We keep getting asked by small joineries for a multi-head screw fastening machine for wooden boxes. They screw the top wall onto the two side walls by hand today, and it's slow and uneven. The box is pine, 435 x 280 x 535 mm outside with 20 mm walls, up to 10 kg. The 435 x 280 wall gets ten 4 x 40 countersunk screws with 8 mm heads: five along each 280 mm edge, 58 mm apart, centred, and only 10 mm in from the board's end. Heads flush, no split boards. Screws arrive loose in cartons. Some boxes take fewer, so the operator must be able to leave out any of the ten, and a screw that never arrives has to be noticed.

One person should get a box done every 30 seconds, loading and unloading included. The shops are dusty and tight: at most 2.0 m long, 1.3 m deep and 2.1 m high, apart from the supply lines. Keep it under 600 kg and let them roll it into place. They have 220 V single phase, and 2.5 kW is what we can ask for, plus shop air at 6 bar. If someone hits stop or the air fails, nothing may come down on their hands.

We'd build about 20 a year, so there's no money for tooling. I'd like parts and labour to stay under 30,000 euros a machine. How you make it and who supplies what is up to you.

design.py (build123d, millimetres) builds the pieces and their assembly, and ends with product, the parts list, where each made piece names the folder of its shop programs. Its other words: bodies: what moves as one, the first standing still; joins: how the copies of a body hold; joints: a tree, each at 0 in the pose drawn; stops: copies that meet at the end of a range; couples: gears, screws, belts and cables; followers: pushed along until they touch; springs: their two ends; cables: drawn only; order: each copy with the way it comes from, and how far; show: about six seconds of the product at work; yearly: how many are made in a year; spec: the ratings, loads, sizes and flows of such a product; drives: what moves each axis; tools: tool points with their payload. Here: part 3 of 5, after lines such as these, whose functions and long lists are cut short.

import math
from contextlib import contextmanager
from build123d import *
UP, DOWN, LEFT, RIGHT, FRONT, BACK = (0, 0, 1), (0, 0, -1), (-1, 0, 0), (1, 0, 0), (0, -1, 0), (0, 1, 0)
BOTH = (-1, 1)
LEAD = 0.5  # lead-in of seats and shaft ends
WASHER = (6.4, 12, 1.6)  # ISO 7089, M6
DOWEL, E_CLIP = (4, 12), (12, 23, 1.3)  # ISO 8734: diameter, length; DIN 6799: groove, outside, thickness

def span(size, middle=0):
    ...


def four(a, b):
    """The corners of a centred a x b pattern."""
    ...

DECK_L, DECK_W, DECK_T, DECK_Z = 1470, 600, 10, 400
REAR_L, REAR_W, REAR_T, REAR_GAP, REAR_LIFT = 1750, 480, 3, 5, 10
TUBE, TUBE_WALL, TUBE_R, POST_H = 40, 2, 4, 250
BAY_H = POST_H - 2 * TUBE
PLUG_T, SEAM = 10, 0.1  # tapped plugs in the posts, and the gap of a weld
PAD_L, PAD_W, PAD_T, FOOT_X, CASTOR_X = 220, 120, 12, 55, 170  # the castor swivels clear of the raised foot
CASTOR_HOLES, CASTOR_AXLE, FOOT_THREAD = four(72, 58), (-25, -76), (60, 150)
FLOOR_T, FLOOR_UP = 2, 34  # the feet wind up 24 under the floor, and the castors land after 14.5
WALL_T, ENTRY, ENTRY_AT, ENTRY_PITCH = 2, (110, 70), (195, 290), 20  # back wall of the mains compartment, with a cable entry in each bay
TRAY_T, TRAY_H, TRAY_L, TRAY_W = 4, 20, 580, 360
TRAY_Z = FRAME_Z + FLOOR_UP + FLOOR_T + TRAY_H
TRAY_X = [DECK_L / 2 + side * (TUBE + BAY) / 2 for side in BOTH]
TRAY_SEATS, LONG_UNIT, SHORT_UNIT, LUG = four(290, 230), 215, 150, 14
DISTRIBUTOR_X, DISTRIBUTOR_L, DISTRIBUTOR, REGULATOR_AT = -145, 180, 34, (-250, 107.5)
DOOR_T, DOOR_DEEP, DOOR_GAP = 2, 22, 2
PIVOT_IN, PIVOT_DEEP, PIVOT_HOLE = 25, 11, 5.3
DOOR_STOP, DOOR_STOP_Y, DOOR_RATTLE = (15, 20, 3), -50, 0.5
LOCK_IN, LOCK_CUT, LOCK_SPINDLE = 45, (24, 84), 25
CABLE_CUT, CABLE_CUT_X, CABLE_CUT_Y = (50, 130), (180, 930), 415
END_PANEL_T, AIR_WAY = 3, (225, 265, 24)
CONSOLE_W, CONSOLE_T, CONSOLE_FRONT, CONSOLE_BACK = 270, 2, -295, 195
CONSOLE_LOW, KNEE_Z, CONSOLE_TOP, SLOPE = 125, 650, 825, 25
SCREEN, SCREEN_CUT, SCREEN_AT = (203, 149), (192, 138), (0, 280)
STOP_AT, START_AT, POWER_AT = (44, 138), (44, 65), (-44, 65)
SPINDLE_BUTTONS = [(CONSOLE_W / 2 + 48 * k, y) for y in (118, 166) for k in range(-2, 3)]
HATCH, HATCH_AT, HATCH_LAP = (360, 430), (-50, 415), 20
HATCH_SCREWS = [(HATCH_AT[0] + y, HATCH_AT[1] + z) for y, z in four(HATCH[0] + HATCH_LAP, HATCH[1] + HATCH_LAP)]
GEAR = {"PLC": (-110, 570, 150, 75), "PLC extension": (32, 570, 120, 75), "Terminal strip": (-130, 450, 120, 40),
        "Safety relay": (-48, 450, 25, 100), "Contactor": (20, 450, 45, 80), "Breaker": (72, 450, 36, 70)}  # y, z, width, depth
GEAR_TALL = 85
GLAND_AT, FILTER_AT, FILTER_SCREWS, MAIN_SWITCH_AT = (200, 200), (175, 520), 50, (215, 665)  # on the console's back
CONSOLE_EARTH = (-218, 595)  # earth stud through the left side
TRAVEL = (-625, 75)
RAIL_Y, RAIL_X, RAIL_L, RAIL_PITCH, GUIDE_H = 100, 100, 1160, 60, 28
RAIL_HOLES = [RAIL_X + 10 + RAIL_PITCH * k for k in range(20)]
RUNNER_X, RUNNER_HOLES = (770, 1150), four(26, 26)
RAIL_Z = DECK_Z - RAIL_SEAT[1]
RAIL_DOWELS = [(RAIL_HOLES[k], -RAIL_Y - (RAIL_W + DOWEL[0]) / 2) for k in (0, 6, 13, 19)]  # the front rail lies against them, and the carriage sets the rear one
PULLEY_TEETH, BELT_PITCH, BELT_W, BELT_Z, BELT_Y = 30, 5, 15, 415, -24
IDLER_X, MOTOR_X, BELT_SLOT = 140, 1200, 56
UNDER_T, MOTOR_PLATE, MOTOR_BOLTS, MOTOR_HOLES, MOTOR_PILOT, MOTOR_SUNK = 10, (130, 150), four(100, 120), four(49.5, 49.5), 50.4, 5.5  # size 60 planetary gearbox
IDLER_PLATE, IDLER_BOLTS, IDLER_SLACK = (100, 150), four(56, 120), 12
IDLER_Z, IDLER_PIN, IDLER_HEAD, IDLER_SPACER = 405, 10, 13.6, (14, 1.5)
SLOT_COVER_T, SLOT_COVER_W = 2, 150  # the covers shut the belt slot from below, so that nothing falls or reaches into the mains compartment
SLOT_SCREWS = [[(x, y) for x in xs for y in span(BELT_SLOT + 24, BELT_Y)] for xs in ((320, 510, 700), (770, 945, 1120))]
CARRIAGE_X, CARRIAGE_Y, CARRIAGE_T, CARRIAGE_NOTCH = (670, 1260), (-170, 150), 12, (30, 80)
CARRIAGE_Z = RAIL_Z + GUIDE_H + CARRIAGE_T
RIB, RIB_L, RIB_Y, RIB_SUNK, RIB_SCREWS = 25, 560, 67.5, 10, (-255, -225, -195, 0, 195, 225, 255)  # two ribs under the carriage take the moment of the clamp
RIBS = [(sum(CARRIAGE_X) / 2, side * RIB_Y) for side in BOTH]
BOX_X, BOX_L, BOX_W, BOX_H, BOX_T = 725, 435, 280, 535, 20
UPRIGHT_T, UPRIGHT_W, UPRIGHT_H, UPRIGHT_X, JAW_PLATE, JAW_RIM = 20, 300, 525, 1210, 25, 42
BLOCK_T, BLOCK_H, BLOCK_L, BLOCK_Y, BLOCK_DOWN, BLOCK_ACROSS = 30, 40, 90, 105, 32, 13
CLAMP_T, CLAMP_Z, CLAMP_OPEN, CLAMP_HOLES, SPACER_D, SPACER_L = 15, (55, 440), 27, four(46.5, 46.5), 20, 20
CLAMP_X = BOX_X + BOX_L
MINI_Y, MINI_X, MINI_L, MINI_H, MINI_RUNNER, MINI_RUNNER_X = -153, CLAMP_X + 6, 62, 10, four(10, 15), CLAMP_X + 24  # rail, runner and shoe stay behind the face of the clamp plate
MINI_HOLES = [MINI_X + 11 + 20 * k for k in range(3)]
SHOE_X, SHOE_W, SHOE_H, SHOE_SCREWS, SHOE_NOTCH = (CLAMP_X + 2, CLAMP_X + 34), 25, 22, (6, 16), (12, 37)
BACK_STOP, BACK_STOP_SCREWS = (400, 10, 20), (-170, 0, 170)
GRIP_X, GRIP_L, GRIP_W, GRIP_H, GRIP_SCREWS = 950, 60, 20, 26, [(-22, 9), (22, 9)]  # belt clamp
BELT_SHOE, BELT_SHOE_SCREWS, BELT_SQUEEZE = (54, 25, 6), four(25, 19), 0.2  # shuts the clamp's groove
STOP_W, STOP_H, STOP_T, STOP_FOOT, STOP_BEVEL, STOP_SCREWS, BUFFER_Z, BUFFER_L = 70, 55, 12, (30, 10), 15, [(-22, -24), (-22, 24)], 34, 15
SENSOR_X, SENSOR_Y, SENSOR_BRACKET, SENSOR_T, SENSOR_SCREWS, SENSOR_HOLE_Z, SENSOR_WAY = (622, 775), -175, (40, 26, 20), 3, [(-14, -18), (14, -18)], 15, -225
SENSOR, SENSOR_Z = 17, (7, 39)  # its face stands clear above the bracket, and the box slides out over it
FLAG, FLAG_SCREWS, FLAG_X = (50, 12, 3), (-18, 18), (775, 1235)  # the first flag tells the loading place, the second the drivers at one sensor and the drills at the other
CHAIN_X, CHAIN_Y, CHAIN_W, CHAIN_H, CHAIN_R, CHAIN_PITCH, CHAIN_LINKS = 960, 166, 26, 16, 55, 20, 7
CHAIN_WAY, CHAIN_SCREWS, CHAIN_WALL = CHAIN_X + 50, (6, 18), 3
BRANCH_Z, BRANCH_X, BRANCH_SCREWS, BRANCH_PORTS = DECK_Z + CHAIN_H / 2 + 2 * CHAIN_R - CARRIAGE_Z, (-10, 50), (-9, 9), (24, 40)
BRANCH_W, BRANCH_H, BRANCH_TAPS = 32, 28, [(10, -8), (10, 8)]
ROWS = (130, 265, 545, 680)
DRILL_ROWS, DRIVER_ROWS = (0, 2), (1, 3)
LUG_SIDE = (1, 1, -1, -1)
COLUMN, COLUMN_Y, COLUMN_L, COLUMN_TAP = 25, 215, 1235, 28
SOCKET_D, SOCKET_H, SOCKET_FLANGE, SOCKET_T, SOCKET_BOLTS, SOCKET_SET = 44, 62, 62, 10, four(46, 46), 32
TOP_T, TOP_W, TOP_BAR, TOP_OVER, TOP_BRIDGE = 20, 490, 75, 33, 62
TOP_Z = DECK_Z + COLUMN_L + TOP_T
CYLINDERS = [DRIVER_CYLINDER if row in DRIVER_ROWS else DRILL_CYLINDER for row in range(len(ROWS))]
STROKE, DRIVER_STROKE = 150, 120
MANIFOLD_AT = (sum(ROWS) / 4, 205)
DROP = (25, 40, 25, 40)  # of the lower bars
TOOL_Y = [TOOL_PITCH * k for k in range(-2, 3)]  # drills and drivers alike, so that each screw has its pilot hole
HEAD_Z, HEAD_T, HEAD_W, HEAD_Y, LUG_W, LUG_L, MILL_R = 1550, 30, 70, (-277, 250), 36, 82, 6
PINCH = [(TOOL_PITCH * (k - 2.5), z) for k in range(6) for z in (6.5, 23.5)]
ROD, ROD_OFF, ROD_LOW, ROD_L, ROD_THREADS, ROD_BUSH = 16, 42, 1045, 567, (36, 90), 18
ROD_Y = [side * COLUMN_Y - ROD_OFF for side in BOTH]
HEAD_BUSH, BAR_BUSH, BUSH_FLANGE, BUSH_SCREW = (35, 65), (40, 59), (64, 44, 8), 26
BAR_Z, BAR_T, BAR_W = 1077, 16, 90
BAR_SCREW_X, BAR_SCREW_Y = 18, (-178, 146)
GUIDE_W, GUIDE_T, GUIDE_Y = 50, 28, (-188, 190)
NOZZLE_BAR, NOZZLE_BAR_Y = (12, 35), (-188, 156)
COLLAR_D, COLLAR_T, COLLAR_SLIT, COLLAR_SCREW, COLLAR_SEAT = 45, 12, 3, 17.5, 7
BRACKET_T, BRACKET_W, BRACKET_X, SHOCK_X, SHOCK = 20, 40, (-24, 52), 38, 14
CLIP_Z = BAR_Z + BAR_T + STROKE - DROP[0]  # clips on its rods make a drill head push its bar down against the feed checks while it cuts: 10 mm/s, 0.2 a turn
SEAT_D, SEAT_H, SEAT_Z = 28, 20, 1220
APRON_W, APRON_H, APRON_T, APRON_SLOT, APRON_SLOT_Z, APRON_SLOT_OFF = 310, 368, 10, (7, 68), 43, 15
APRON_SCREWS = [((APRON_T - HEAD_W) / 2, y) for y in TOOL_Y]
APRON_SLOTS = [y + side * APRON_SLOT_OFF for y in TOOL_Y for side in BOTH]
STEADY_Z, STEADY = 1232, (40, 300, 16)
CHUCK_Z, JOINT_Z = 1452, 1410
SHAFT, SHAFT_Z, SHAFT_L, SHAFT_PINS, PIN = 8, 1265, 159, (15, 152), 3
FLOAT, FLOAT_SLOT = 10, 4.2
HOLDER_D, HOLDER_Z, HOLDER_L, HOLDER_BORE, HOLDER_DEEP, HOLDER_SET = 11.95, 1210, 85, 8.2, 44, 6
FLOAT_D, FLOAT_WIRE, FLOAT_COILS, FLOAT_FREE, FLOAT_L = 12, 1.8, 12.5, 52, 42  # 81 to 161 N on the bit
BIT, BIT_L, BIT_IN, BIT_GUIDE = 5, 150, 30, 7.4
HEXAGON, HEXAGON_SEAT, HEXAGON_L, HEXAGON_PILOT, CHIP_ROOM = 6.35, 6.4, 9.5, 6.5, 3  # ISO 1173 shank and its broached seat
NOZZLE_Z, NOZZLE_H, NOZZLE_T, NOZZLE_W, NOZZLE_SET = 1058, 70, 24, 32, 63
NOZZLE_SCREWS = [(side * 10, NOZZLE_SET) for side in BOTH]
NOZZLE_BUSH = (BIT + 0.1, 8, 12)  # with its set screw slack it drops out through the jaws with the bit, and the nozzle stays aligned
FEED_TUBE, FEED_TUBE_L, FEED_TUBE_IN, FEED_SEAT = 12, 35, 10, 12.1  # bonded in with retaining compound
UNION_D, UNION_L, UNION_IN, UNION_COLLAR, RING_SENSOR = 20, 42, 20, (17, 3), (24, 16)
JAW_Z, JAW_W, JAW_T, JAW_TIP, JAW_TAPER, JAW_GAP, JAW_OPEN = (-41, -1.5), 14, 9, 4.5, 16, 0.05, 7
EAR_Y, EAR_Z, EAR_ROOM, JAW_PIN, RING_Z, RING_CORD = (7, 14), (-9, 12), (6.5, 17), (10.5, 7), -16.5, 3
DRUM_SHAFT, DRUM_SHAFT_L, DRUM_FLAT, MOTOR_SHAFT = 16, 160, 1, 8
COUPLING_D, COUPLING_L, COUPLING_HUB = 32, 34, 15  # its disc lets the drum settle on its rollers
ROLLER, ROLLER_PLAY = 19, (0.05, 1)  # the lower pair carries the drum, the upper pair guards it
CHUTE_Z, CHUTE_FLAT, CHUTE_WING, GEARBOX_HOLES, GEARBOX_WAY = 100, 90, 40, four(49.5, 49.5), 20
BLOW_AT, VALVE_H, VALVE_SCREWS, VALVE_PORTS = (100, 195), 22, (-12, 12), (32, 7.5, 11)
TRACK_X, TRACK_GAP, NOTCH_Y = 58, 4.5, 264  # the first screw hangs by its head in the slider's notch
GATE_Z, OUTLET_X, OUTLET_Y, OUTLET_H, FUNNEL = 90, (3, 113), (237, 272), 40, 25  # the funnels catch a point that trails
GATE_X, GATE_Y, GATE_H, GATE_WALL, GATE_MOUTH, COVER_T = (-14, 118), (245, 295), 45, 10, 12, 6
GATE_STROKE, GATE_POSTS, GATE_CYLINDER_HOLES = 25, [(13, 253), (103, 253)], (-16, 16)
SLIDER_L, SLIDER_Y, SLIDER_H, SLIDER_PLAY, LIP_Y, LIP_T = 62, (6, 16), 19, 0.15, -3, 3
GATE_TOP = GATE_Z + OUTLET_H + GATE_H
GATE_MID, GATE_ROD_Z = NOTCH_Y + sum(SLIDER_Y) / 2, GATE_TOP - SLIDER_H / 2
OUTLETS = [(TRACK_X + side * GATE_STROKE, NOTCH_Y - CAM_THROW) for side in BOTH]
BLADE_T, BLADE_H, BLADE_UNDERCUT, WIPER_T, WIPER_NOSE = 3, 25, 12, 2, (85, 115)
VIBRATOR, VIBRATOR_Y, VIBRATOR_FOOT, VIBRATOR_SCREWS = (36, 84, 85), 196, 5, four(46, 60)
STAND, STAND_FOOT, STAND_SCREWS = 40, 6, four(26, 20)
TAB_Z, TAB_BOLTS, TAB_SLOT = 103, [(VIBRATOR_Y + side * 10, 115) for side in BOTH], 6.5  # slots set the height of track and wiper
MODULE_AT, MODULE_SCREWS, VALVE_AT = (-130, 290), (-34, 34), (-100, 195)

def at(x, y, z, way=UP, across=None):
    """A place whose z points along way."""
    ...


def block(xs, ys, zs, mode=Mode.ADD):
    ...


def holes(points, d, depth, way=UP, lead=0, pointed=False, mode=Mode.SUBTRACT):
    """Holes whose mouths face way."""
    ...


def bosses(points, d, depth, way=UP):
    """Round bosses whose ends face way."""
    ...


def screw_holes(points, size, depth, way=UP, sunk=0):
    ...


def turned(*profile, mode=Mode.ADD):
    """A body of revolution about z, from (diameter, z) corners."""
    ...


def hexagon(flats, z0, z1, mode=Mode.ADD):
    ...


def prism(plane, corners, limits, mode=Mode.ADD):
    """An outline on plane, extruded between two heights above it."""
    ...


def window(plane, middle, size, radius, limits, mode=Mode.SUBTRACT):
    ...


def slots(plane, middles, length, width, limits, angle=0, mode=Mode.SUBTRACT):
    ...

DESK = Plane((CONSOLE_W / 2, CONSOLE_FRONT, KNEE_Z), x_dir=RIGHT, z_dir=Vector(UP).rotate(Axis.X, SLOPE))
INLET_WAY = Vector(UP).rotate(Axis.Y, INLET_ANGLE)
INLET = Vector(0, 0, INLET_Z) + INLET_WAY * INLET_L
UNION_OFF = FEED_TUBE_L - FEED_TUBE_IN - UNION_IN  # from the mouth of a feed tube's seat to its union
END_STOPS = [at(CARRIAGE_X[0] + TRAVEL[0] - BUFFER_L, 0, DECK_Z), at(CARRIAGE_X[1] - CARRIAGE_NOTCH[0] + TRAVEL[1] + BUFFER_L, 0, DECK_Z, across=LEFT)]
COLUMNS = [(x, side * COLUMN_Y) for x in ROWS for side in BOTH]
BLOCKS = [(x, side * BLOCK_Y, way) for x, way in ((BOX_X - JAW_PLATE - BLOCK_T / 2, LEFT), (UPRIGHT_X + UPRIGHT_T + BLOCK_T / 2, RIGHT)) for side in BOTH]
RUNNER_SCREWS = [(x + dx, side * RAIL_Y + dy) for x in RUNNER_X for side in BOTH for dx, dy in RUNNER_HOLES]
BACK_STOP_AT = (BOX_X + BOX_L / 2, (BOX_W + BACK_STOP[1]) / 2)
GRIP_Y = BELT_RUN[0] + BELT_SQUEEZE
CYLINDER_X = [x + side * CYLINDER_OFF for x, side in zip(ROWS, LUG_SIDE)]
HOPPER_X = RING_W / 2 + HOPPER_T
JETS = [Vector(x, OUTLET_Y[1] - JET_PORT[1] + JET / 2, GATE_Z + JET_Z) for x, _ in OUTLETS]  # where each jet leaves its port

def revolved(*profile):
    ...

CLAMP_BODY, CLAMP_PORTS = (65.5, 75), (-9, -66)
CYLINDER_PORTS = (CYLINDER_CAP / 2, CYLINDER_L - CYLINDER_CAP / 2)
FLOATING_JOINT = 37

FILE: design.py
def make_screen_clamp():
    with BuildPart() as clamp:
        window(Plane.XY, (0, 0), SCREEN, 8, (-CONSOLE_T - 8, -CONSOLE_T), Mode.ADD)
        window(Plane.XY, (0, 0), [size - 1 for size in SCREEN_CUT], 3, (-30, 0))
    return clamp.part


def make_stop_button():
    return revolved((0, -47), (21, -47), (21, -14), (22, -14), (22, 0), (29.5, 0), (29.5, 11), (20, 11), (20, 20), (40, 22), (40, 31), (34, 36), (0, 38))


def make_start_button():
    return revolved((0, -42), (21, -42), (21, -14), (22, -14), (22, 0), (30, 0), (30, 8), (28, 10), (24, 10), (24, 8), (23, 8), (23, 11), (0, 11))


def make_power_button():
    with BuildPart() as button:
        turned((0, -35), (15, -35), (15, -16), (16, -16), (16, 0), (0, 0))
        window(Plane.XY, (0, 0), (21, 21), 1.5, (0, 6), Mode.ADD)
        window(Plane.XY, (0, 0), (16, 16), 1, (6, 9), Mode.ADD)
    return button.part


def make_spindle_button():
    return revolved((0, -32), (18, -32), (18, -14), (19, -14), (19, 0), (23, 0), (21, 2.5), (16, 2.5), (16, 1), (14, 1), (14, 3), (0, 3))


SWITCH_BLOCK = (-62, -12)


def make_main_switch():
    with BuildPart() as switch:
        window(Plane.XY, (0, 0), (64, 64), 4, (0, 5), Mode.ADD)
        turned((0, -22), (20, -22), (20, SWITCH_BLOCK[1]), (22, SWITCH_BLOCK[1]), (22, 5), (54, 5), (54, 16), (0, 16))
        slots(Plane.XY, [(0, 0)], 52, 12, (16, 34), mode=Mode.ADD)
        holes([(14, 6, 25)], 7, 12, BACK)  # for a padlock
    return switch.part


def make_switch_block():
    with BuildPart() as contacts:
        window(Plane.XY, (0, 0), (44, 44), 4, SWITCH_BLOCK, Mode.ADD)
        holes([(0, 0, SWITCH_BLOCK[1])], 20, 10)
    return contacts.part


def make_cable_entry(bay):
    """A rubber plate in the back wall, pierced for each cable and hose that passes."""
    with BuildPart() as entry:
        for lap, limits in ((4, (0, 2)), (0, (-WALL_T, 0)), (0.8, (-WALL_T - 2, -WALL_T))):
            window(Plane.XY, (0, 0), [size + 2 * lap for size in ENTRY], TUBE_R + lap, limits, Mode.ADD)
        for (column, row), d in PIERCED[bay].items():
            holes([(column * ENTRY_PITCH, row * ENTRY_PITCH, 2)], d, WALL_T + 4)
    return entry.part


def make_grommet(hole, sheet, bore):
    return revolved((bore, 2), (hole + 6, 2), (hole + 6, 0), (hole, 0), (hole, -sheet), (hole + 1.6, -sheet), (hole, -sheet - 2), (bore, -sheet - 2))


def make_edge_trim():
    with BuildPart() as trim:
        for lap, limits in ((3, (0, 1.5)), (0, (-REAR_T, 0)), (0.8, (-REAR_T - 1.5, -REAR_T))):
            window(Plane.XY, (0, 0), [size + 2 * lap for size in CABLE_CUT], TUBE_R + lap, limits, Mode.ADD)
        window(Plane.XY, (0, 0), [size - 4 for size in CABLE_CUT], TUBE_R - 2, (-REAR_T - 1.5, 1.5))
    return trim.part


def make_earth_lug():
    with BuildPart() as lug:
        slots(Plane.XY, [(4, 0)], 16, 8, (0, 0.8), mode=Mode.ADD)
        bosses([(18, 0, 2.6)], 5, 10, RIGHT)
        holes([(0, 0, 0.8)], 4.3, 0.8)
        with PolarLocations(2.2, 8):
            Box(1.4, 0.7, 2, mode=Mode.SUBTRACT)  # locking teeth
    return lug.part


def make_cable_gland():
    with BuildPart() as gland:
        turned((0, -12), (22, -12), (22, 20), (16, 26), (0, 26))
        hexagon(27, 0, 6)
        holes([(0, 0, 26)], 10, 38)
    return gland.part


def make_drum_motor():
    """The gearbox's face lies on z = 0, the shaft points up."""
    with BuildPart() as motor:
        window(Plane.XY, (0, 0), (60, 60), 4, (-35, 0), Mode.ADD)
        turned((0, -85), (48, -85), (54, -80), (54, -35), (0, -35))
        bosses([(0, 0, 2)], GEARBOX_WAY - 0.4, 2)
        holes([(0, 0, 2)], MOTOR_SHAFT + 0.1, 22)
        holes([(x, y, 0) for x, y in GEARBOX_HOLES], 4, 10)
    return motor.part


def make_drum_motor_shaft():
    with BuildPart() as shaft:
        turned((0, -20), (MOTOR_SHAFT, -20), (MOTOR_SHAFT, 24.5), (MOTOR_SHAFT - 1, 25), (0, 25))
        block((MOTOR_SHAFT / 2 - DRUM_FLAT, MOTOR_SHAFT), span(MOTOR_SHAFT), (8, 25), Mode.SUBTRACT)
    return shaft.part


def make_roller():
    with BuildPart() as roller:
        turned((0, -9), (8, -9), (8, 0), (13, 0), (13, 5), (ROLLER, 5), (ROLLER, 16), (13, 16), (13, 20), (0, 20))
        hexagon(5, 16, 20, Mode.SUBTRACT)
    return roller.part


COUPLING_SETS = [(DRUM_SHAFT / 2 - DRUM_FLAT, COUPLING_HUB / 2), (MOTOR_SHAFT / 2 - DRUM_FLAT, COUPLING_L - COUPLING_HUB / 2)]  # flat and height of each set screw


def make_drum_coupling():
    """The drum's shaft comes from below, the motor's from above."""
    with BuildPart() as coupling:
        bosses([(0, 0, z) for z in (COUPLING_HUB, COUPLING_L)], COUPLING_D, COUPLING_HUB)
        bosses([(0, 0, COUPLING_L)], COUPLING_D - 8, COUPLING_L)  # the disc and its spacers
        holes([(0, 0, 0)], DRUM_SHAFT + 0.03, COUPLING_HUB, DOWN, lead=LEAD)
        holes([(0, 0, COUPLING_L)], MOTOR_SHAFT + 0.02, COUPLING_L, lead=LEAD)
        holes([(COUPLING_D / 2, 0, z) for _, z in COUPLING_SETS], 5, COUPLING_D / 2, RIGHT)
    return coupling.part


def make_vibrator():
    """A coil shakes the top plate on two leaning leaf springs, which throws the screws along y."""
    width, length, height = VIBRATOR
    with BuildPart() as vibrator:
        block(span(width + 20), span(length), (0, VIBRATOR_FOOT))
        block(span(width), span(length), (0, 25))
        for y in (-22, 36):
            prism(Plane.YZ, [(y, 25), (y + 2, 25), (y - 11, height - 10), (y - 13, height - 10)], span(width - 6))
        block(span(width - 4), (-12, 20), (25, 62))
        block(span(width), span(length - 12, -4), (height - 10, height))
        screw_holes([(x, y, VIBRATOR_FOOT) for x, y in VIBRATOR_SCREWS], 4, VIBRATOR_FOOT)
        holes([(x, y, height) for x, y in STAND_SCREWS], 4, 10)
    return vibrator.part


GATE_CYLINDER, GATE_FLANGE, GATE_PORTS = 115, 4, (12, 68, 106)
GATE_ROD_OUT = TRACK_X - SLIDER_L / 2 - GATE_X[0]


def make_gate_cylinder():
    """At rest a second, larger piston behind the first holds the rod at half its stroke."""
    with BuildPart() as body:
        window(Plane.XY, (0, 0), (25, 25), 3, (-GATE_CYLINDER, 0), Mode.ADD)
        window(Plane.XY, (0, 0), (40, 25), 3, (-GATE_FLANGE, 0), Mode.ADD)
        holes([(0, 0, -10)], 12, 2 * GATE_STROKE + 10)
        holes([(0, 0, 0)], 6.1, 10)
        screw_holes([(x, 0, 0) for x in GATE_CYLINDER_HOLES], 3, GATE_FLANGE)
        bosses([(0, -28, -z) for z in GATE_PORTS], 10, 16, FRONT)  # push-in fittings
    return body.part


def make_gate_rod():
    piston = -10 - GATE_STROKE
    return revolved((0, piston - 10), (11.9, piston - 10), (11.9, piston), (6, piston), (6, GATE_ROD_OUT), (4, GATE_ROD_OUT), (4, GATE_ROD_OUT + 8), (0, GATE_ROD_OUT + 8))


def make_solenoid_valve():
    x, y, z = VALVE_PORTS
    with BuildPart() as valve:
        block(span(40), span(30), (0, VALVE_H))
        block(span(26), (15, 45), (0, VALVE_H))  # coil
        bosses([(x, side * y, z) for side in BOTH], 12, 2 * x, RIGHT)  # push-in ports: a twin inlet at -x, two outlets at +x
        screw_holes([(x, 0, VALVE_H) for x in VALVE_SCREWS], 4, VALVE_H)
    return valve.part


def make_clamp_regulator():
    x, _, z = VALVE_PORTS
    with BuildPart() as regulator:
        block(span(40), span(30), (0, VALVE_H))
        bosses([(x, 0, z)], 12, 2 * x, RIGHT)
        bosses([(0, 0, 60)], 16, 38)  # locking knob
        bosses([(0, -27, 12)], 23, 12, FRONT)  # gauge
        screw_holes([(x, 0, VALVE_H) for x in VALVE_SCREWS], 4, VALVE_H)
    return regulator.part


def make_converter():
    with BuildPart() as module:
        block(span(24), span(80), (0, 2))
        block(span(24), span(56), (0, 48))
        window(Plane.XY, (0, 0), (48, 38), 8, (8, 40), Mode.ADD)
        screw_holes([(0, y, 2) for y in MODULE_SCREWS], 4, 2)
    return module.part


def make_gauge():
    return revolved((0, -45), (12, -45), (12, -28), (40, -28), (40, 0), (46, 0), (46, 5), (40, 5), (40, 3), (0, 3))


def make_feeder_socket():
    return revolved((0, -30), (14, -30), (14, -16), (16, -16), (16, 0), (20, 0), (20, 14), (17, 16), (14, 36), (0, 36))


def make_speed_knob():
    return revolved((0, -45), (15, -45), (15, -16), (16, -16), (16, 0), (22, 0), (22, 4), (18, 5), (16, 18), (0, 18))


# Layout: every copy's place and body, in the order of assembly

PLACES, BODIES, JOINS, JOINTS, DRIVES, SPRINGS, STOPS, FOLLOWERS, CABLES = {}, {"frame": []}, [], [], [], [], [], [], []
BENCH = [[]]


def copy(piece, place, body):
    PLACES.setdefault(piece, []).append(place)
    name = f"{piece}-{len(PLACES[piece])}"
    BODIES.setdefault(body, []).append(name)
    return name


def numbers(vector):
    return [round(value, 4) + 0.0 for value in Vector(vector)]


def put(names, way, travel=100, **step):
    """One step of the order."""
    BENCH[-1].append({"put": names, **({} if "path" in step or "in_place" in step else {"from": numbers(way), "travel": travel}), **step})


def fit(piece, places, body="frame", way=None, onto=None, by=None, **step):
    """Puts copies in, each along its own z unless way is given, and joins them to what onto names."""
    names, steps = [], {}
    for place in places if isinstance(places, list) else [places]:
        names.append(copy(piece, place, body))
        steps.setdefault(tuple(numbers(way or place.z_axis.direction)), []).append(names[-1])
    if "crew M" in piece:
        step.setdefault("travel", int(piece.split("x")[1]) + 2)
    for direction, copies in steps.items():
        put(copies, direction, **step)
    JOINS.extend([name, other, by] for name in names for other in ([onto] if isinstance(onto, str) else onto or []))
    return names if isinstance(places, list) else names[0]


def fit_unit(parts, place, way=None, **step):
    """Puts the parts of one bought unit in together: {piece: body}."""
    names = [copy(piece, place, body) for piece, body in parts.items()]
    put(names, way or place.z_axis.direction, **step)
    return names


@contextmanager
def aside(name, way=UP, **step):
    """What is fitted inside is built on the bench, then brought in as one."""
    BENCH.append([])
    yield
    steps = BENCH.pop()
    BENCH[-1].append({"group": name, "steps": steps})
    put(["@" + name], way, **step)


def joint(name, kind, on, point, axis, limits=None, **more):
    JOINTS.append({"name": name, "type": kind, "on": on, "moves": name, "at": numbers(point), "axis": numbers(axis), **({"range": list(limits)} if limits else {}), **more})


def drive(name, fixed, moving, rated, peak, speed, **more):
    DRIVES.append({"joint": name, "by": [fixed, moving], "rated": rated, "peak": peak, "speed": speed, **more})


def stop(name, value, *between):
    STOPS.append({"joint": name, "at": value, "between": list(between)})


def cabinet(length, width, y_mid, z, long_rail, cross_rail, floor, doors):
    """A MIG-welded frame of six posts; gives its posts, pads and floors."""
    xs, ys = (TUBE / 2, length / 2, length - TUBE / 2), span(width - TUBE, y_mid)
    posts = {(x, y): fit("Post", at(x, y, z)) for x in xs for y in ys}
    floors, lower = [], []
    for level, face in ((TUBE / 2, UP), (POST_H - TUBE / 2, DOWN)):
        for x, out in zip(xs, (LEFT, LEFT, RIGHT)):
            fit(cross_rail, at(x, y_mid, z + level, face, Vector(face).cross(Vector(out))), way=UP, onto=[posts[x, y] for y in ys], by="weld")
        for a, b in zip(xs, xs[1:]):
            lower = [fit(long_rail, at((a + b) / 2, y, z + level, face, Vector(face).cross(Vector(out))), way=UP, onto=[posts[a, y], posts[b, y]], by="weld") for y, out in zip(ys, (FRONT, BACK))]
            if face == UP:
                floors.append(fit(floor, at((a + b) / 2, y_mid, z + FLOOR_UP), onto=lower, by="weld"))
    for (x, y), post in posts.items():
        fit("Post plug", at(x, y, z + POST_H - PLUG_T), onto=post, by="weld")
    for _, _, bay, place in doors:
        tab = place * Pos(bay, DOOR_STOP_Y, -DOOR_DEEP - DOOR_RATTLE)
        fit("Door stop", tab, onto=posts[min(posts, key=lambda post: math.dist(post, (tab.position.X, tab.position.Y)))], by="weld")
    pads = []
    for x, end, across in ((xs[0], 0, RIGHT), (xs[2], length, LEFT)):
        for y, pad_y in zip(ys, span(width - PAD_W, y_mid)):
            pads.append(at(end, pad_y, z - PAD_T, across=across))
            fit("Foot pad", pads[-1], way=DOWN, onto=posts[x, y], by="weld")
    return posts, pads, floors


def undercarriage(pads):
    for pad in pads:
        fit_unit({"Castor fork": "frame", "Castor wheel": "frame"}, pad * Pos(CASTOR_X, 0, 0), DOWN)  # it swivels and rolls once the feet are wound up
        fit("Screw M8x12", [pad * at(CASTOR_X + x, y, -4, DOWN) for x, y in CASTOR_HOLES])
        fit("Nut M16", pad * at(FOOT_X, 0, 0, DOWN))
        fit_unit({"Levelling foot": "frame", "Foot sole": "frame"}, pad * Pos(FOOT_X, 0, -pad.position.Z), DOWN)


def hang_door(number, piece, bay, place):
    name, lock, out = f"door {number}", f"lock {number}", place.z_axis.direction
    edge, inner = BAY_H / 2 - DOOR_GAP, BAY_H / 2 - DOOR_GAP - DOOR_T
    pivots = lambda y, way: [place * at(PIVOT_IN, side * y, -PIVOT_DEEP, (0, way * side, 0)) for side in BOTH]
    seat = place * Pos(bay - LOCK_IN, 0, 0)
    with aside(name, out):
        pan = fit(piece, place, name)
        fit("Clinch nut M5", pivots(inner, -1), name, onto=pan, by="press", travel=10)
        fit("Lock case", seat, name, onto=pan, by="clamp")
        fit("Lock clamp", seat, name, -out)
    fit("Pivot washer", min(pivots(edge, 1), key=lambda pivot: pivot.position.Z), name, out)  # the gap above takes up the frame's tolerance
    for pivot in pivots(inner - 2, -1):  # from inside, through the open top
        fit("Screw M5x10", pivot, name, path=[numbers(pivot.z_axis.direction * 12), numbers(-out * 60), [0, 0, POST_H]])
    fit("Lock cam", seat, lock, path=[numbers(-out * 60), numbers(-place.x_axis.direction * 40), [0, 0, POST_H]])
    joint(name, "hinge", "frame", (place * Pos(PIVOT_IN, 0, -PIVOT_DEEP)).position, -place.y_axis.direction, (0, 136), after={lock: 90})
    joint(lock, "hinge", name, (seat * Pos(0, LOCK_SPINDLE, 0)).position, -out, (0, 90))


def fit_gear(piece, place, length):
    name = fit(piece, place, travel=30)
    fit("Screw M4x8", [place * Pos(x, 0, 3) for x in span(length + LUG)], travel=10)
    return name


def fit_valves(piece, *places):
    """One valve, or two on top of each other."""
    for place in places:
        fit(piece, place)
    fit("Screw M4x50" if len(places) > 1 else "Screw M4x30", [places[-1] * Pos(x, 0, VALVE_H) for x in VALVE_SCREWS])


def fit_earth(place):
    fit("Earth lug", place)
    fit("Screw M4x8", place * Pos(0, 0, 0.8))


CONSOLE = Pos(DECK_L + END_PANEL_T, 0, 0)
on_desk = lambda spot, z=0, way=UP: CONSOLE * Location(DESK) * at(*spot, z, way)
CABINET_GEAR = [("Supply 36 V", LONG_UNIT, 115, 63), ("Driver controller", LONG_UNIT, 115, 60)] * 2 + [
    ("Supply 24 V", LONG_UNIT, 115, 30), None, ("Supply 48 V", LONG_UNIT, 115, 50), ("Stepper drive", SHORT_UNIT, 100, 50)]
SEATS = [(tray + x, y, TRAY_Z) for tray in TRAY_X for x, y in TRAY_SEATS]
CLAMP_VALVE_SEAT, REGULATOR_SEAT = at(*SEATS[5]), at(TRAY_X[1] + REGULATOR_AT[0], REGULATOR_AT[1], TRAY_Z)
GEAR_SEATS = {piece: CONSOLE * at(CONSOLE_T + TRAY_H, y, z, RIGHT, UP) for piece, (y, z, _, _) in GEAR.items()}
SWITCH_SEAT, EARTH_SEAT = CONSOLE * at(MAIN_SWITCH_AT[0], CONSOLE_BACK, MAIN_SWITCH_AT[1], BACK), CONSOLE * at(CONSOLE_T, *CONSOLE_EARTH, RIGHT, DOWN)


def fit_by_hatch(piece, places, free):
    """Comes in through the console's hatch, and goes the last stretch along its own z."""
    last = places[0].z_axis.direction * free
    turn = places[0].position + last
    fit(piece, places, path=[numbers(move) for move in (last, (0, 0, HATCH_AT[1] - turn.Z), (0, HATCH_AT[0] - turn.Y, 0), (CONSOLE_W, 0, 0))])


def build_console():
    left = fit("Console left", CONSOLE)
    fit("Console tray", CONSOLE * Pos(CONSOLE_T, 0, 0), way=RIGHT, onto=left, by="weld")
    back = fit("Console back", CONSOLE, way=RIGHT, onto=left, by="weld")
    front = fit("Console front", CONSOLE, way=RIGHT, onto=[left, back], by="weld")
    with aside("console side", RIGHT):
        right = fit("Console right", CONSOLE * Pos(CONSOLE_W - CONSOLE_T, 0, 0), onto=[front, back], by="weld")
        fit("Clinch nut M4", [CONSOLE * at(CONSOLE_W - CONSOLE_T, y, z, LEFT) for y, z in HATCH_SCREWS], onto=right, by="press", travel=10)
    screen, glass = fit_unit({"Touch screen": "frame", "Screen glass": "frame"}, on_desk(SCREEN_AT))
    JOINS.extend([[screen, front, "clamp"], [glass, screen, "glue"], ["Screen clamp-1", screen, "clamp"]])
    fit_by_hatch("Screen clamp", [on_desk(SCREEN_AT)], -35)
    for piece, spot, nut in (("Stop button", STOP_AT, "Panel nut M22"), ("Start button", START_AT, "Panel nut M22"), ("Power button", POWER_AT, "Panel nut M16")):
        fit(piece, on_desk(spot))
        fit_by_hatch(nut, [on_desk(spot, -CONSOLE_T, DOWN)], 50)
    fit("Spindle button", [CONSOLE * at(x, y, CONSOLE_TOP) for x, y in SPINDLE_BUTTONS])
    fit_by_hatch("Panel nut M19", [CONSOLE * at(x, y, CONSOLE_TOP - CONSOLE_T, DOWN) for x, y in SPINDLE_BUTTONS], 35)
    fit("Cable gland", CONSOLE * at(GLAND_AT[0], CONSOLE_BACK, GLAND_AT[1], BACK))
    fit("Panel nut M22", CONSOLE * at(GLAND_AT[0], CONSOLE_BACK - CONSOLE_T, GLAND_AT[1], FRONT), travel=15)
    fit("Filter regulator", CONSOLE * at(FILTER_AT[0], CONSOLE_BACK, FILTER_AT[1]), way=BACK)
    fit_by_hatch("Screw M5x12", [CONSOLE * at(x, CONSOLE_BACK - CONSOLE_T, FILTER_AT[1], FRONT) for x in span(FILTER_SCREWS, FILTER_AT[0])], 15)
    fit("Lead grommet", CONSOLE * at(FILTER_AT[0] - 35, CONSOLE_BACK, FILTER_AT[1] + 80, BACK))
    switch = fit("Main switch", SWITCH_SEAT)
    fit_by_hatch("Panel nut M22", [SWITCH_SEAT * at(0, 0, -CONSOLE_T, DOWN)], 30)
    fit_by_hatch("Switch block", [SWITCH_SEAT], -15)
    JOINS.append(["Switch block-1", switch, "clamp"])
    fit("Screw M4x12", EARTH_SEAT * at(0, 0, -CONSOLE_T, DOWN))
    fit("Earth lug", EARTH_SEAT, travel=20)
    fit("Lock nut M4", EARTH_SEAT * Pos(0, 0, 0.8), travel=20)
    for piece, seat in GEAR_SEATS.items():
        fit_gear(piece, seat, GEAR_TALL)


def build_deck():
    under = DECK_Z - DECK_T
    covered = under - SLOT_COVER_T
    deck = fit("Deck", at(0, 0, DECK_Z))
    fit("Dowel 4x12", [at(x, y, under + 1) for x, y in RAIL_DOWELS], onto=deck, by="press")
    fit("Sensor grommet", [at(x, SENSOR_WAY, DECK_Z) for x in SENSOR_X])
    fit("Chain grommet", at(CHAIN_WAY, CHAIN_Y, DECK_Z))
    for hand, screws in zip(("Left", "Right"), SLOT_SCREWS):
        fit(f"{hand} slot cover", at(0, 0, under), way=DOWN)
        fit("Screw M4x6", [at(x, y, covered, DOWN) for x, y in screws])
    with aside("shuttle drive", DOWN):
        fit("Motor plate", at(MOTOR_X, BELT_Y, under))
        motor = fit_unit({"Shuttle motor": "frame", "Motor shaft": "drive pulley"}, at(MOTOR_X, BELT_Y, under - UNDER_T), DOWN)
        fit("Screw M5x12", [at(MOTOR_X + x, BELT_Y + y, under - MOTOR_SUNK) for x, y in MOTOR_HOLES])
        fit("Drive pulley", at(MOTOR_X, BELT_Y, IDLER_Z), "drive pulley")
        fit("Set screw M5x6", at(MOTOR_X, BELT_Y + 13, IDLER_Z - 4, BACK), "drive pulley")
    fit("Idler plate", at(IDLER_X, BELT_Y, covered), way=DOWN)
    for middle, bolts, z in ((MOTOR_X, MOTOR_BOLTS, under), (IDLER_X, IDLER_BOLTS, covered)):
        fit("Screw M8x20", [at(middle + x, BELT_Y + y, z - UNDER_T, DOWN) for x, y in bolts])
    with aside("idler"):
        pulley = fit("Idler pulley", at(IDLER_X, BELT_Y, IDLER_Z), "idler")
        for z in (IDLER_Z + 6, IDLER_Z):
            outer, _ = fit_unit({"Bearing outer ring": "idler", "Bearing inner ring": "frame"}, at(IDLER_X, BELT_Y, z), DOWN)
            JOINS.append([outer, pulley, "press"])
        fit("Idler pin", at(IDLER_X, BELT_Y, IDLER_Z + 12))
        fit("Idler spacer", at(IDLER_X, BELT_Y, covered), way=DOWN)
    fit("Nut M10", at(IDLER_X, BELT_Y, covered - UNDER_T, DOWN))
    fit("Belt", at((IDLER_X + MOTOR_X) / 2, BELT_Y, BELT_Z), in_place="wound")  # an endless belt, slipped over the flanges while the idler is slack
    joint("shuttle", "slide", "frame", (BOX_X, 0, CARRIAGE_Z), RIGHT, TRAVEL)
    joint("drive pulley", "hinge", "frame", (MOTOR_X, BELT_Y, BELT_Z), UP)
    joint("idler", "hinge", "frame", (IDLER_X, BELT_Y, BELT_Z), UP)
    drive("shuttle", *motor, 230, 400, 300)  # 1.2 and 2.1 N m at 600 rpm, through 5 : 1 gears


BRANCH_SEAT = at(UPRIGHT_X + UPRIGHT_T / 2, CHAIN_Y, CARRIAGE_Z + BRANCH_Z)

def build_shuttle():
    fit("Belt clamp", at(GRIP_X, 0, RAIL_Z + GUIDE_H), "shuttle", path=[[0, 10, 0], [0, 0, 100]])
    shoe = at(GRIP_X, GRIP_Y, BELT_Z, FRONT)
    fit("Belt shoe", shoe, "shuttle", path=[[0, -10, 0], [0, 0, 100]])
    fit("Screw M3x12", [shoe * Pos(x, y, BELT_SHOE[2]) for x, y in BELT_SHOE_SCREWS], "shuttle")
    for y in span(2 * RAIL_Y):
        put([copy("Shuttle rail", at(RAIL_X, y, RAIL_Z), "frame"), *[copy("Runner", at(x, y, RAIL_Z), "shuttle") for x in RUNNER_X]], UP)
    fit("Screw M4x16", [at(x, y, RAIL_Z + 9.7) for x in RAIL_HOLES for y in span(2 * RAIL_Y) if all(abs(x - runner) > 35 for runner in RUNNER_X)])
    fit("Screw M4x16", [at(x, y, RAIL_Z + 9.7) for x in RAIL_HOLES for y in span(2 * RAIL_Y) if any(abs(x - runner) <= 35 for runner in RUNNER_X)],
        aside={f"Runner-{k}": [-90, 0, 0] for k in range(1, 5)})
    with aside("carriage"):
        plate = fit("Carriage plate", at(0, 0, CARRIAGE_Z), "shuttle")
        fit("Carriage rib", [at(x, y, RAIL_Z + GUIDE_H) for x, y in RIBS], "shuttle", DOWN)
        fit("Screw M6x25", [at(x + dx, y, RAIL_Z + GUIDE_H - RIB + RIB_SUNK, DOWN) for x, y in RIBS for dx in RIB_SCREWS], "shuttle")
    fit("Screw M4x12", [at(x, y, CARRIAGE_Z - 5) for x, y in RUNNER_SCREWS], "shuttle")
    fit("Screw M5x16", [at(GRIP_X + x, y, CARRIAGE_Z - 6) for x, y in GRIP_SCREWS], "shuttle")
    flags = [at(x, CARRIAGE_Y[0], CARRIAGE_Z - CARRIAGE_T / 2, FRONT) for x in FLAG_X]
    fit("Sensor flag", flags, "shuttle")
    fit("Screw M3x8", [flag * Pos(x, 0, FLAG[2]) for flag in flags for x in FLAG_SCREWS], "shuttle")
    for place, value in zip(END_STOPS, TRAVEL):
        fit("End stop", place)
        fit("Screw M6x16", [place * Pos(x, y, STOP_FOOT[1]) for x, y in STOP_SCREWS])
        stop("shuttle", value, plate, fit("Rubber buffer", place * at(0, 0, BUFFER_Z, RIGHT), travel=12))
    for x in SENSOR_X:
        place = at(x, SENSOR_Y, DECK_Z)
        fit("Sensor bracket", place, way=FRONT)
        fit("Screw M4x8", [place * Pos(dx, dy, SENSOR_T) for dx, dy in SENSOR_SCREWS])
        fit("Shuttle sensor", place)
        fit("Screw M3x20", [place * at(dx, -SENSOR_T - SENSOR, SENSOR_HOLE_Z, FRONT) for dx in span(10.5)])
    runner = at(MINI_RUNNER_X, MINI_Y, CARRIAGE_Z)
    put([copy("Clamp rail", at(MINI_X, MINI_Y, CARRIAGE_Z), "shuttle"), copy("Clamp runner", runner, "clamp")], UP)
    *covered, free = [at(x, MINI_Y, CARRIAGE_Z + 3) for x in MINI_HOLES]
    fit("Screw M3x8", free, "shuttle")
    fit("Screw M3x8", covered, "shuttle", aside={"Clamp runner-1": [32, 0, 0]})
    fit("Foot block", [at(x, y, CARRIAGE_Z) for x, y, _ in BLOCKS], "shuttle")
    fit("Screw M8x50", [at(x, y + dy, CARRIAGE_Z + BLOCK_H) for x, y, _ in BLOCKS for dy in span(2 * BLOCK_DOWN)], "shuttle")
    fit("Fixed jaw", at(BOX_X - JAW_PLATE, 0, CARRIAGE_Z), "shuttle")
    fit("Clamp upright", at(UPRIGHT_X, 0, CARRIAGE_Z), "shuttle")
    fit("Screw M8x45", [at(x + way[0] * BLOCK_T / 2, y + dy, CARRIAGE_Z + BLOCK_H / 2, way) for x, y, way in BLOCKS for dy in span(2 * BLOCK_ACROSS)], "shuttle", travel=48)
    for z in CLAMP_Z:
        with aside(f"clamp cylinder {CLAMP_Z.index(z) + 1}", RIGHT):
            cylinder = fit_unit({"Clamp cylinder": "shuttle", "Clamp rod": "clamp"}, clamp_seat(z))
            fit("Small flow control", clamp_ports(z), "shuttle")
        fit("Screw M8x35", [at(UPRIGHT_X, y, CARRIAGE_Z + z + dz, LEFT) for y, dz in CLAMP_HOLES], "shuttle", travel=40)
    fit("Branch block", BRANCH_SEAT, "shuttle", BACK)
    fit("Screw M4x35", [BRANCH_SEAT * at(0, BRANCH_W / 2 - 4.5, z, BACK) for z in BRANCH_SCREWS], "shuttle")
    put([copy("Chain fixed end", at(CHAIN_X, CHAIN_Y, DECK_Z + CHAIN_H / 2), "frame"), copy("Chain moving end", BRANCH_SEAT * Pos(BRANCH_X[0], 0, 0), "shuttle")], UP)
    fit("Screw M4x10", [at(CHAIN_X + x, CHAIN_Y, DECK_Z + CHAIN_WALL) for x in CHAIN_SCREWS])
    fit("Screw M4x10", [BRANCH_SEAT * Pos(x, y, BRANCH_H / 2 + CHAIN_WALL) for x, y in BRANCH_TAPS], "shuttle")
    fit("Reed switch", clamp_seat(CLAMP_Z[0]), "shuttle", RIGHT, onto="Clamp cylinder-1", by="clamp")
    fit("Rod spacer", [at(CLAMP_X + CLAMP_T + SPACER_L, 0, CARRIAGE_Z + z, LEFT) for z in CLAMP_Z], "clamp", travel=30)
    fit("Clamp shoe", at(0, MINI_Y, CARRIAGE_Z + MINI_H), "clamp")
    fit("Screw M3x25", [runner * Pos(x, y, MINI_H + SHOE_H) for x, y in MINI_RUNNER], "clamp")
    fit("Clamp plate", at(CLAMP_X, 0, CARRIAGE_Z), "clamp")
    fit("Screw M10x40", [at(CLAMP_X + 10.5, 0, CARRIAGE_Z + z, LEFT) for z in CLAMP_Z], "clamp", travel=55)
    fit("Screw M4x35", [at(CLAMP_X + CLAMP_T / 2, -BOX_W / 2 - SHOE_W, CARRIAGE_Z + MINI_H + z, FRONT) for z in SHOE_SCREWS], "clamp")
    fit("Back stop", at(*BACK_STOP_AT, CARRIAGE_Z), "shuttle")
    fit("Screw M4x30", [at(BACK_STOP_AT[0] + x, BACK_STOP_AT[1], CARRIAGE_Z + BACK_STOP[2]) for x in BACK_STOP_SCREWS], "shuttle")
    joint("clamp", "slide", "shuttle", (CLAMP_X, 0, CARRIAGE_Z + CLAMP_Z[1]), RIGHT, (0, CLAMP_OPEN))  # without a box it shuts 3 further
    drive("clamp", *cylinder, 500, 590, 100)  # both cylinders, with their regulator at 1.5 bar


def clamp_seat(z):
    return at(UPRIGHT_X + UPRIGHT_T, 0, CARRIAGE_Z + z, LEFT, UP)


def clamp_ports(z):
    return [clamp_seat(z) * at(0, CLAMP_BODY[0] / 2, port, BACK, RIGHT if z == CLAMP_Z[0] else LEFT) for port in CLAMP_PORTS]


def fit_collar(x, y, z, column):
    place = at(x, y, z, across=(0, math.copysign(1, y), 0))
    with aside(f"collar {len(PLACES.get('Stop collar', [])) + 1}", travel=COLUMN_L):
        collar = fit("Stop collar", place, onto=column, by="clamp")
        fit("Screw M4x16", place * at(COLLAR_SCREW, COLLAR_SEAT, COLLAR_T / 2, BACK))
    return collar


def fit_bushes(piece, x, z, way, body):
    places = [at(x, y, z, way) for y in span(2 * COLUMN_Y)]
    bushes = fit(piece, places, body)
    fit("Screw M5x12", [place * Pos(dx, 0, BUSH_FLANGE[2] - 5.2) for place in places for dx in span(2 * BUSH_SCREW)], body)
    return bushes


def fit_rod_nuts(x, z, way, body, rods=ROD_Y):
    """A nut and its lock nut on the rods of a row."""
    nuts = fit("Nut M16", [at(x, y, z, way) for y in rods], body)
    fit("Lock nut M16", [at(x, y, z + 14.8 * way[2], way) for y in rods], body)
    return nuts


def fit_rods(x, z, thickness, way, body, plate=None):
    """The rods stand out along way from the plate's face at z, locked by nuts on both sides."""
    for y in ROD_Y:
        with aside(f"rod {len(PLACES.get('Hanger rod', [])) + 1}", way):
            fit("Hanger rod", at(x, y, ROD_LOW + ROD_L * (way == UP), -Vector(way)), body, onto=plate, by="glue")  # threadlocker in the drill head's thread
            for piece, level in (("Lock nut M16", z + 14.8 * way[2]), ("Nut M16", z)):
                fit(piece, at(x, y, level, way), body, -Vector(way))
    fit_rod_nuts(x, z - thickness * way[2], (0, 0, -way[2]), body)


def fit_hose_end(mouth, inward, seat, body):
    """A feed tube in its seat, with its cone against the screw's travel, and the union that holds the hose."""
    place = mouth * (Pos(0, 0, -FEED_TUBE_IN) if inward else at(0, 0, FEED_TUBE_L - FEED_TUBE_IN, DOWN))
    tube = fit("Feed tube", place, body, mouth.z_axis.direction, onto=seat, by="glue")
    return fit("Hose union", mouth * Pos(0, 0, UNION_OFF), body, onto=tube, by="clamp")


SENSOR_SEAT = at(*(INLET + INLET_WAY * (UNION_OFF + UNION_L - UNION_COLLAR[1])), INLET_WAY, Vector(BACK).cross(INLET_WAY))  # round the hose, on the union's collar


def build_nozzle(number, x, y, bar):
    place = at(x, y, NOZZLE_Z)
    with aside(f"nozzle {number}", RIGHT):
        nozzle = fit("Nozzle", place, bar)
        union = fit_hose_end(place * at(*INLET, INLET_WAY), True, nozzle, bar)
        fit("Screw sensor", place * SENSOR_SEAT, bar, onto=union, by="clamp")
        fit("Nozzle bush", place * Pos(0, 0, NOZZLE_H - NOZZLE_BUSH[2]), bar)
        fit("Set screw M4x8", place * at(-NOZZLE_T / 2, 0, NOZZLE_SET, LEFT), bar)
        jaws = {}
        for side, across, label in ((1, RIGHT, "rear"), (-1, LEFT, "front")):
            jaws[side, f"{label} jaw {number}"] = fit("Jaw", place * at(0, 0, 0, across=across), f"{label} jaw {number}", DOWN)
        fit("Spring pin 3x24", [place * at(-NOZZLE_T / 2, side * JAW_PIN[0], JAW_PIN[1], RIGHT) for side in BOTH], bar, LEFT, onto=nozzle, by="press")
        ring = fit("Jaw ring", place * Pos(0, 0, RING_Z), bar, DOWN)
    for (side, name), jaw in jaws.items():
        joint(name, "hinge", bar, (x, y + side * JAW_PIN[0], NOZZLE_Z + JAW_PIN[1]), (side, 0, 0), (0, JAW_OPEN), holds_by=[ring, jaw])
    fit("Screw M5x16", [place * at(-NOZZLE_T / 2 - NOZZLE_BAR[0] + 5.5, dy, z, LEFT) for dy, z in NOZZLE_SCREWS], bar)


def build_spindle(number, x, y, head):
    name, floating = f"driver {number}", f"bit {number}"
    body, _, _, chuck = fit_unit({"Driver body": head, "Driver cap": head, "Driver plug": head, "Driver chuck": name}, at(x, y, HEAD_Z))
    top = HOLDER_Z + HOLDER_L
    with aside(f"spindle {number}", DOWN):
        shaft = fit("Drive shaft", at(x, y, SHAFT_Z), name)
        fit("Set collar", at(x, y, top + FLOAT_L, across=FRONT), name, DOWN)
        fit("Screw M4x8", at(x, y - SHAFT / 2 - 8, top + FLOAT_L + 5, FRONT), name)
        spring = fit("Float spring", at(x, y, top), name, DOWN)
        holder = fit("Bit holder", at(x, y, HOLDER_Z), floating, DOWN)
        fit("Universal joint", at(x, y, JOINT_Z), name)
        dowel, _ = [fit(pin, at(x - DOWEL[1] / 2, y, SHAFT_Z + z, RIGHT), name, onto=shaft, by="press") for pin, z in zip(("Dowel 4x12", "Spring pin 3x12"), SHAFT_PINS)]
        fit("Bit", at(x, y, HOLDER_Z + BIT_IN - BIT_L), floating, DOWN)
    fit("Set screw M4x4", at(x, y + HEXAGON / 2 + 4, CHUCK_Z + 10, BACK), name, travel=6)
    joint(name, "hinge", head, (x, y, CHUCK_Z), DOWN)
    joint(floating, "slide", name, (x, y, top), UP, (0, FLOAT))
    drive(name, body, chuck, 0.8, 3.9, 5400)
    stop(floating, 0, holder, dowel)
    stop(floating, FLOAT, holder, dowel)
    SPRINGS.append({"copy": spring, "from": [floating, [x, y, top]], "to": [name, [x, y, top + FLOAT_L]]})
    return body


def build_row(row, columns):
    x, side, head, bar, drives = ROWS[row], LUG_SIDE[row], f"head {row + 1}", f"bar {row + 1}", row in DRIVER_ROWS
    hand, hanging = "Left" if side > 0 else "Right", row == 1  # the second row's bushes hang below its bar
    landing = (BAR_Z + BAR_T + BUSH_FLANGE[2] - BAR_BUSH[1] if hanging else BAR_Z - BUSH_FLANGE[2]) - DROP[row]
    joint(head, "slide", "frame", (CYLINDER_X[row], 0, HEAD_Z), DOWN, (0, DRIVER_STROKE if drives else STROKE))
    joint(bar, "slide", "frame", (x, 0, BAR_Z), DOWN, (0, DROP[row]))
    plungers = {}
    for y in span(2 * COLUMN_Y):
        if not drives:
            place = at(x, y, landing - COLLAR_T - BRACKET_T, across=(side, 0, 0))
            fit_collar(x, y, landing - 2 * COLLAR_T - BRACKET_T, columns[x, y])
            check = f"feed check {len(PLACES.get('Feed check', [])) + 1}"
            with aside(check, travel=COLUMN_L):
                fit("Buffer bracket", place)
                plungers[check] = fit_unit({"Feed check": "frame", "Check plunger": check}, place * Pos(SHOCK_X, 0, BRACKET_T))[1]
            joint(check, "slide", "frame", (x + side * SHOCK_X, y, BAR_Z), DOWN, (0, DROP[row]))
            fit("Set screw M6x6", place * at(-COLUMN / 2 - 6, 0, BRACKET_T / 2, LEFT), travel=15)
        collar = fit_collar(x, y, landing - COLLAR_T, columns[x, y])
    with aside(bar, travel=COLUMN_L):
        if drives:
            fit("Nozzle bar", at(x - BAR_SCREW_X, 0, BAR_Z + BAR_T), bar)
        else:
            guide = fit("Drill guide", at(x, 0, BAR_Z + BAR_T), bar)
            fit("Drill bush", [at(x, y, BAR_Z + BAR_T) for y in TOOL_Y], bar, onto=guide, by="press")
        ends = [fit(f"{end} {'nozzle' if drives else 'guide'} plate", at(x, 0, BAR_Z), bar, DOWN) for end in ("Front", "Rear")]
        if drives:
            fit("Screw M6x45", [at(x - BAR_SCREW_X, y, BAR_Z + BAR_T + NOZZLE_BAR[1]) for y in BAR_SCREW_Y], bar)
        else:
            fit("Screw M6x30", [at(dx, y, BAR_Z + BAR_T + GUIDE_T - 7) for dx in span(2 * BAR_SCREW_X, x) for y in BAR_SCREW_Y], bar)
            for end, y in zip(ends, ROD_Y):
                fit("Rod bush", at(x, y, BAR_Z + LEAD), bar, DOWN, onto=end, by="press")
        bushes = fit_bushes("Bar bush" if drives else "Plain bar bush", x, BAR_Z + BAR_T * hanging, UP if hanging else DOWN, bar)
        if drives:
            for k, y in enumerate(TOOL_Y):
                build_nozzle(5 * DRIVER_ROWS.index(row) + k + 1, x, y, bar)
            fit_rods(x, BAR_Z + BAR_T, BAR_T, UP, bar)
            fit("Spring seat", [at(x, y, SEAT_Z) for y in ROD_Y], bar)
            fit("Set screw M6x6", [at(x + ROD / 2 + 6, y, SEAT_Z + SEAT_H / 2, RIGHT) for y in ROD_Y], bar)
            for y in ROD_Y:
                SPRINGS.append({"copy": fit("Return spring", at(x, y, SEAT_Z + SEAT_H), bar), "from": [bar, [x, y, SEAT_Z + SEAT_H]], "to": [head, [x, y, HEAD_Z]]})
    stop(bar, DROP[row], bushes[1], collar)
    if drives:
        depth_stops = [fit_collar(x, y, HEAD_Z + HEAD_T + BUSH_FLANGE[2] - HEAD_BUSH[1] - DRIVER_STROKE - COLLAR_T, columns[x, y]) for y in span(2 * COLUMN_Y)]
    with aside(head, travel=COLUMN_L):
        plate = fit(f"{hand} {'driver' if drives else 'drill'} head", at(x, 0, HEAD_Z), head)
        if drives:
            fit("Rod bush", [at(x, y, HEAD_Z + HEAD_T - 15 - LEAD) for y in ROD_Y], head, onto=plate, by="press")
        bushes = fit_bushes("Head bush", x, HEAD_Z + HEAD_T, UP, head)
        fit("Floating joint", at(CYLINDER_X[row], 0, HEAD_Z + HEAD_T), head)
        tools = []
        for y in TOOL_Y:
            if drives:
                tools.append(build_spindle(len(PLACES.get("Driver body", [])) + 1, x, y, head))
            else:
                name = f"drill {len(PLACES.get('Drill body', [])) + 1}"
                drill = fit_unit({"Drill body": head, "Drill chuck": name}, at(x, y, HEAD_Z))
                joint(name, "hinge", head, (x, y, HEAD_Z), DOWN)
                drive(name, *drill, 1, 2, 16800)
                tools.append(drill[0])
        strip = fit("Clamp strip", at(x, 0, HEAD_Z, across=(side, 0, 0)), head, (-side, 0, 0))
        fit("Screw M5x40", [at(x - side * (HEAD_W / 2 - 6), y, HEAD_Z + z, (-side, 0, 0)) for y, z in PINCH], head)
        JOINS.extend([tool, strip, "clamp"] for tool in tools)
        if drives:
            with aside(f"spindle guide {row + 1}", DOWN):
                guide = fit("Spindle guide", at(x, 0, STEADY_Z), head)
                fit("Spindle bush", [at(x, y, STEADY_Z) for y in TOOL_Y], head, onto=guide, by="press")
            for k, y in enumerate(TOOL_Y):
                fit("Set screw M3x3", at(x, y + HEXAGON / 2 + 3, HOLDER_Z + HOLDER_SET, BACK), f"bit {5 * DRIVER_ROWS.index(row) + k + 1}")
            fit("Apron", at(x - HEAD_W / 2, 0, HEAD_Z - APRON_H), head, LEFT)
            fit("Screw M5x45", [at(x + dx, y, HEAD_Z + HEAD_T) for dx, y in APRON_SCREWS], head)
            for piece, out in (("Washer M6", 0), ("Screw M6x20", WASHER[2])):
                fit(piece, [at(x - HEAD_W / 2 - out, y, STEADY_Z + STEADY[2] / 2, LEFT) for y in APRON_SLOTS], head)
        else:
            fit_rods(x, HEAD_Z, HEAD_T, DOWN, head, plate)
    if drives:
        stop(head, DRIVER_STROKE, bushes[0], depth_stops[0])
        FOLLOWERS.append({"joint": bar, "between": [fit_rod_nuts(x, HEAD_Z + HEAD_T, UP, bar)[0], plate], "toward": 1})
    else:
        clips = fit("E-clip 12", [at(x, y, CLIP_Z) for y in ROD_Y], head, RIGHT, travel=25)
        fit_rod_nuts(x, BAR_Z, DOWN, head)
        FOLLOWERS.append({"joint": bar, "between": [ends[0], clips[0]], "toward": -1})  # the feed checks' springs bear it up
        FOLLOWERS.extend({"joint": check, "between": [plunger, end], "toward": -1} for (check, plunger), end in zip(plungers.items(), ends))


def head_ports(row):
    return [at(CYLINDER_X[row], CYLINDERS[row][1] / 2, TOP_Z + z, BACK, across) for z, across in zip(CYLINDER_PORTS, (UP, (LUG_SIDE[row], 0, 0)))]


def build_tower():
    fit("Socket", [at(x, y, DECK_Z) for x, y in COLUMNS])
    fit("Screw M8x20", [at(x + dx, y + dy, DECK_Z + SOCKET_T) for x, y in COLUMNS for dx, dy in SOCKET_BOLTS])
    columns = dict(zip(COLUMNS, fit("Column", [at(x, y, DECK_Z) for x, y in COLUMNS])))
    fit("Set screw M8x16", [at(x, y - COLUMN / 2 - 16, DECK_Z + SOCKET_SET, FRONT) for x, y in COLUMNS], travel=11)
    for row in range(len(ROWS)):
        build_row(row, columns)
    with aside("top"):  # each piston rod is turned into its floating joint once the plate lies on the columns
        fit("Top plate", at(0, 0, TOP_Z))
        for row, x in enumerate(CYLINDER_X):
            head, pitch = f"head {row + 1}", CYLINDERS[row][3]
            kind, screw, force = ("Large cylinder", "Screw M8x35", (820, 1170)) if row in DRIVER_ROWS else ("Cylinder", "Screw M6x30", (525, 750))
            _, barrel, rod = fit_unit({f"{kind} caps": "frame", f"{kind} barrel": "frame", f"{kind} rod": head}, at(x, 0, TOP_Z))
            fit(screw, [at(x + dx, dy, TOP_Z - TOP_T, DOWN) for dx, dy in four(pitch, pitch)])
            fit("Lock nut M12", at(x, 0, HEAD_Z + HEAD_T + FLOATING_JOINT), head, DOWN)
            for piece, port in zip(("Check valve", "Flow control"), head_ports(row)):  # the cap side always vents, so that no force stays locked in
                fit(piece, port)
            drive(head, barrel, rod, *force, 150, brake=True)
        fit_gear("Valve manifold", at(*MANIFOLD_AT, TOP_Z), LONG_UNIT)
    fit("Screw M10x40", [at(x, y, TOP_Z) for x, y in COLUMNS])


BLOW_SEAT, GATE_VALVE_SEATS, GATE_SEAT = at(-HOPPER_X, *BLOW_AT, LEFT), [at(*VALVE_AT, z) for z in (0, VALVE_H)], at(GATE_X[0], GATE_MID, GATE_ROD_Z, RIGHT)


def build_track(here):
    left, right = span(TRACK_GAP + 2 * BLADE_T, TRACK_X)
    fit("Vibrator", here(TRACK_X, VIBRATOR_Y, 0))
    fit("Screw M4x12", [here(TRACK_X + x, VIBRATOR_Y + y, VIBRATOR_FOOT) for x, y in VIBRATOR_SCREWS])
    fit("Track stand", here(TRACK_X, VIBRATOR_Y, VIBRATOR[2]))
    fit("Screw M4x12", [here(TRACK_X + x, VIBRATOR_Y + y, VIBRATOR[2] + STAND_FOOT) for x, y in STAND_SCREWS])
    fit("Track blade", [here(left, 0, 0), here(right - BLADE_T, 0, 0)], way=BACK, travel=200)
    fit("Wiper", here(TRACK_X, 0, 0), way=BACK)
    fit("Screw M4x20", [here(right + WIPER_T, y, z, RIGHT) for y, z in TAB_BOLTS])
    fit("Lock nut M4", [here(left, y, z, LEFT) for y, z in TAB_BOLTS])


def build_escapement(gate, origin):
    fit("Escapement post", [origin * at(x, y, 0) for x, y in GATE_POSTS])
    with aside(f"outlets of {gate}", BACK):
        outlet = fit("Outlet block", origin)
        for x, y in OUTLETS:
            fit_hose_end(origin * at(x, y, GATE_Z, DOWN), False, outlet, "frame")
        fit("Push in fitting", [origin * at(jet.X, OUTLET_Y[1], jet.Z, BACK) for jet in JETS])
    with aside(gate, BACK):
        fit("Escapement block", origin)
        fit("Slider", origin, gate)
        cylinder = fit_unit({"Gate cylinder": "frame", "Gate rod": gate}, origin * GATE_SEAT, LEFT)
        fit("Screw M3x10", [origin * GATE_SEAT * at(x, 0, -GATE_FLANGE, DOWN) for x in GATE_CYLINDER_HOLES])
    fit("Escapement cover", origin * at(0, 0, GATE_TOP))
    fit("Screw M5x100", [origin * at(x, y, GATE_TOP + COVER_T) for x, y in GATE_POSTS])
    joint(gate, "slide", "frame", (origin * GATE_SEAT).position, RIGHT, span(2 * GATE_STROKE))
    drive(gate, *cylinder, 42, 50, 100)
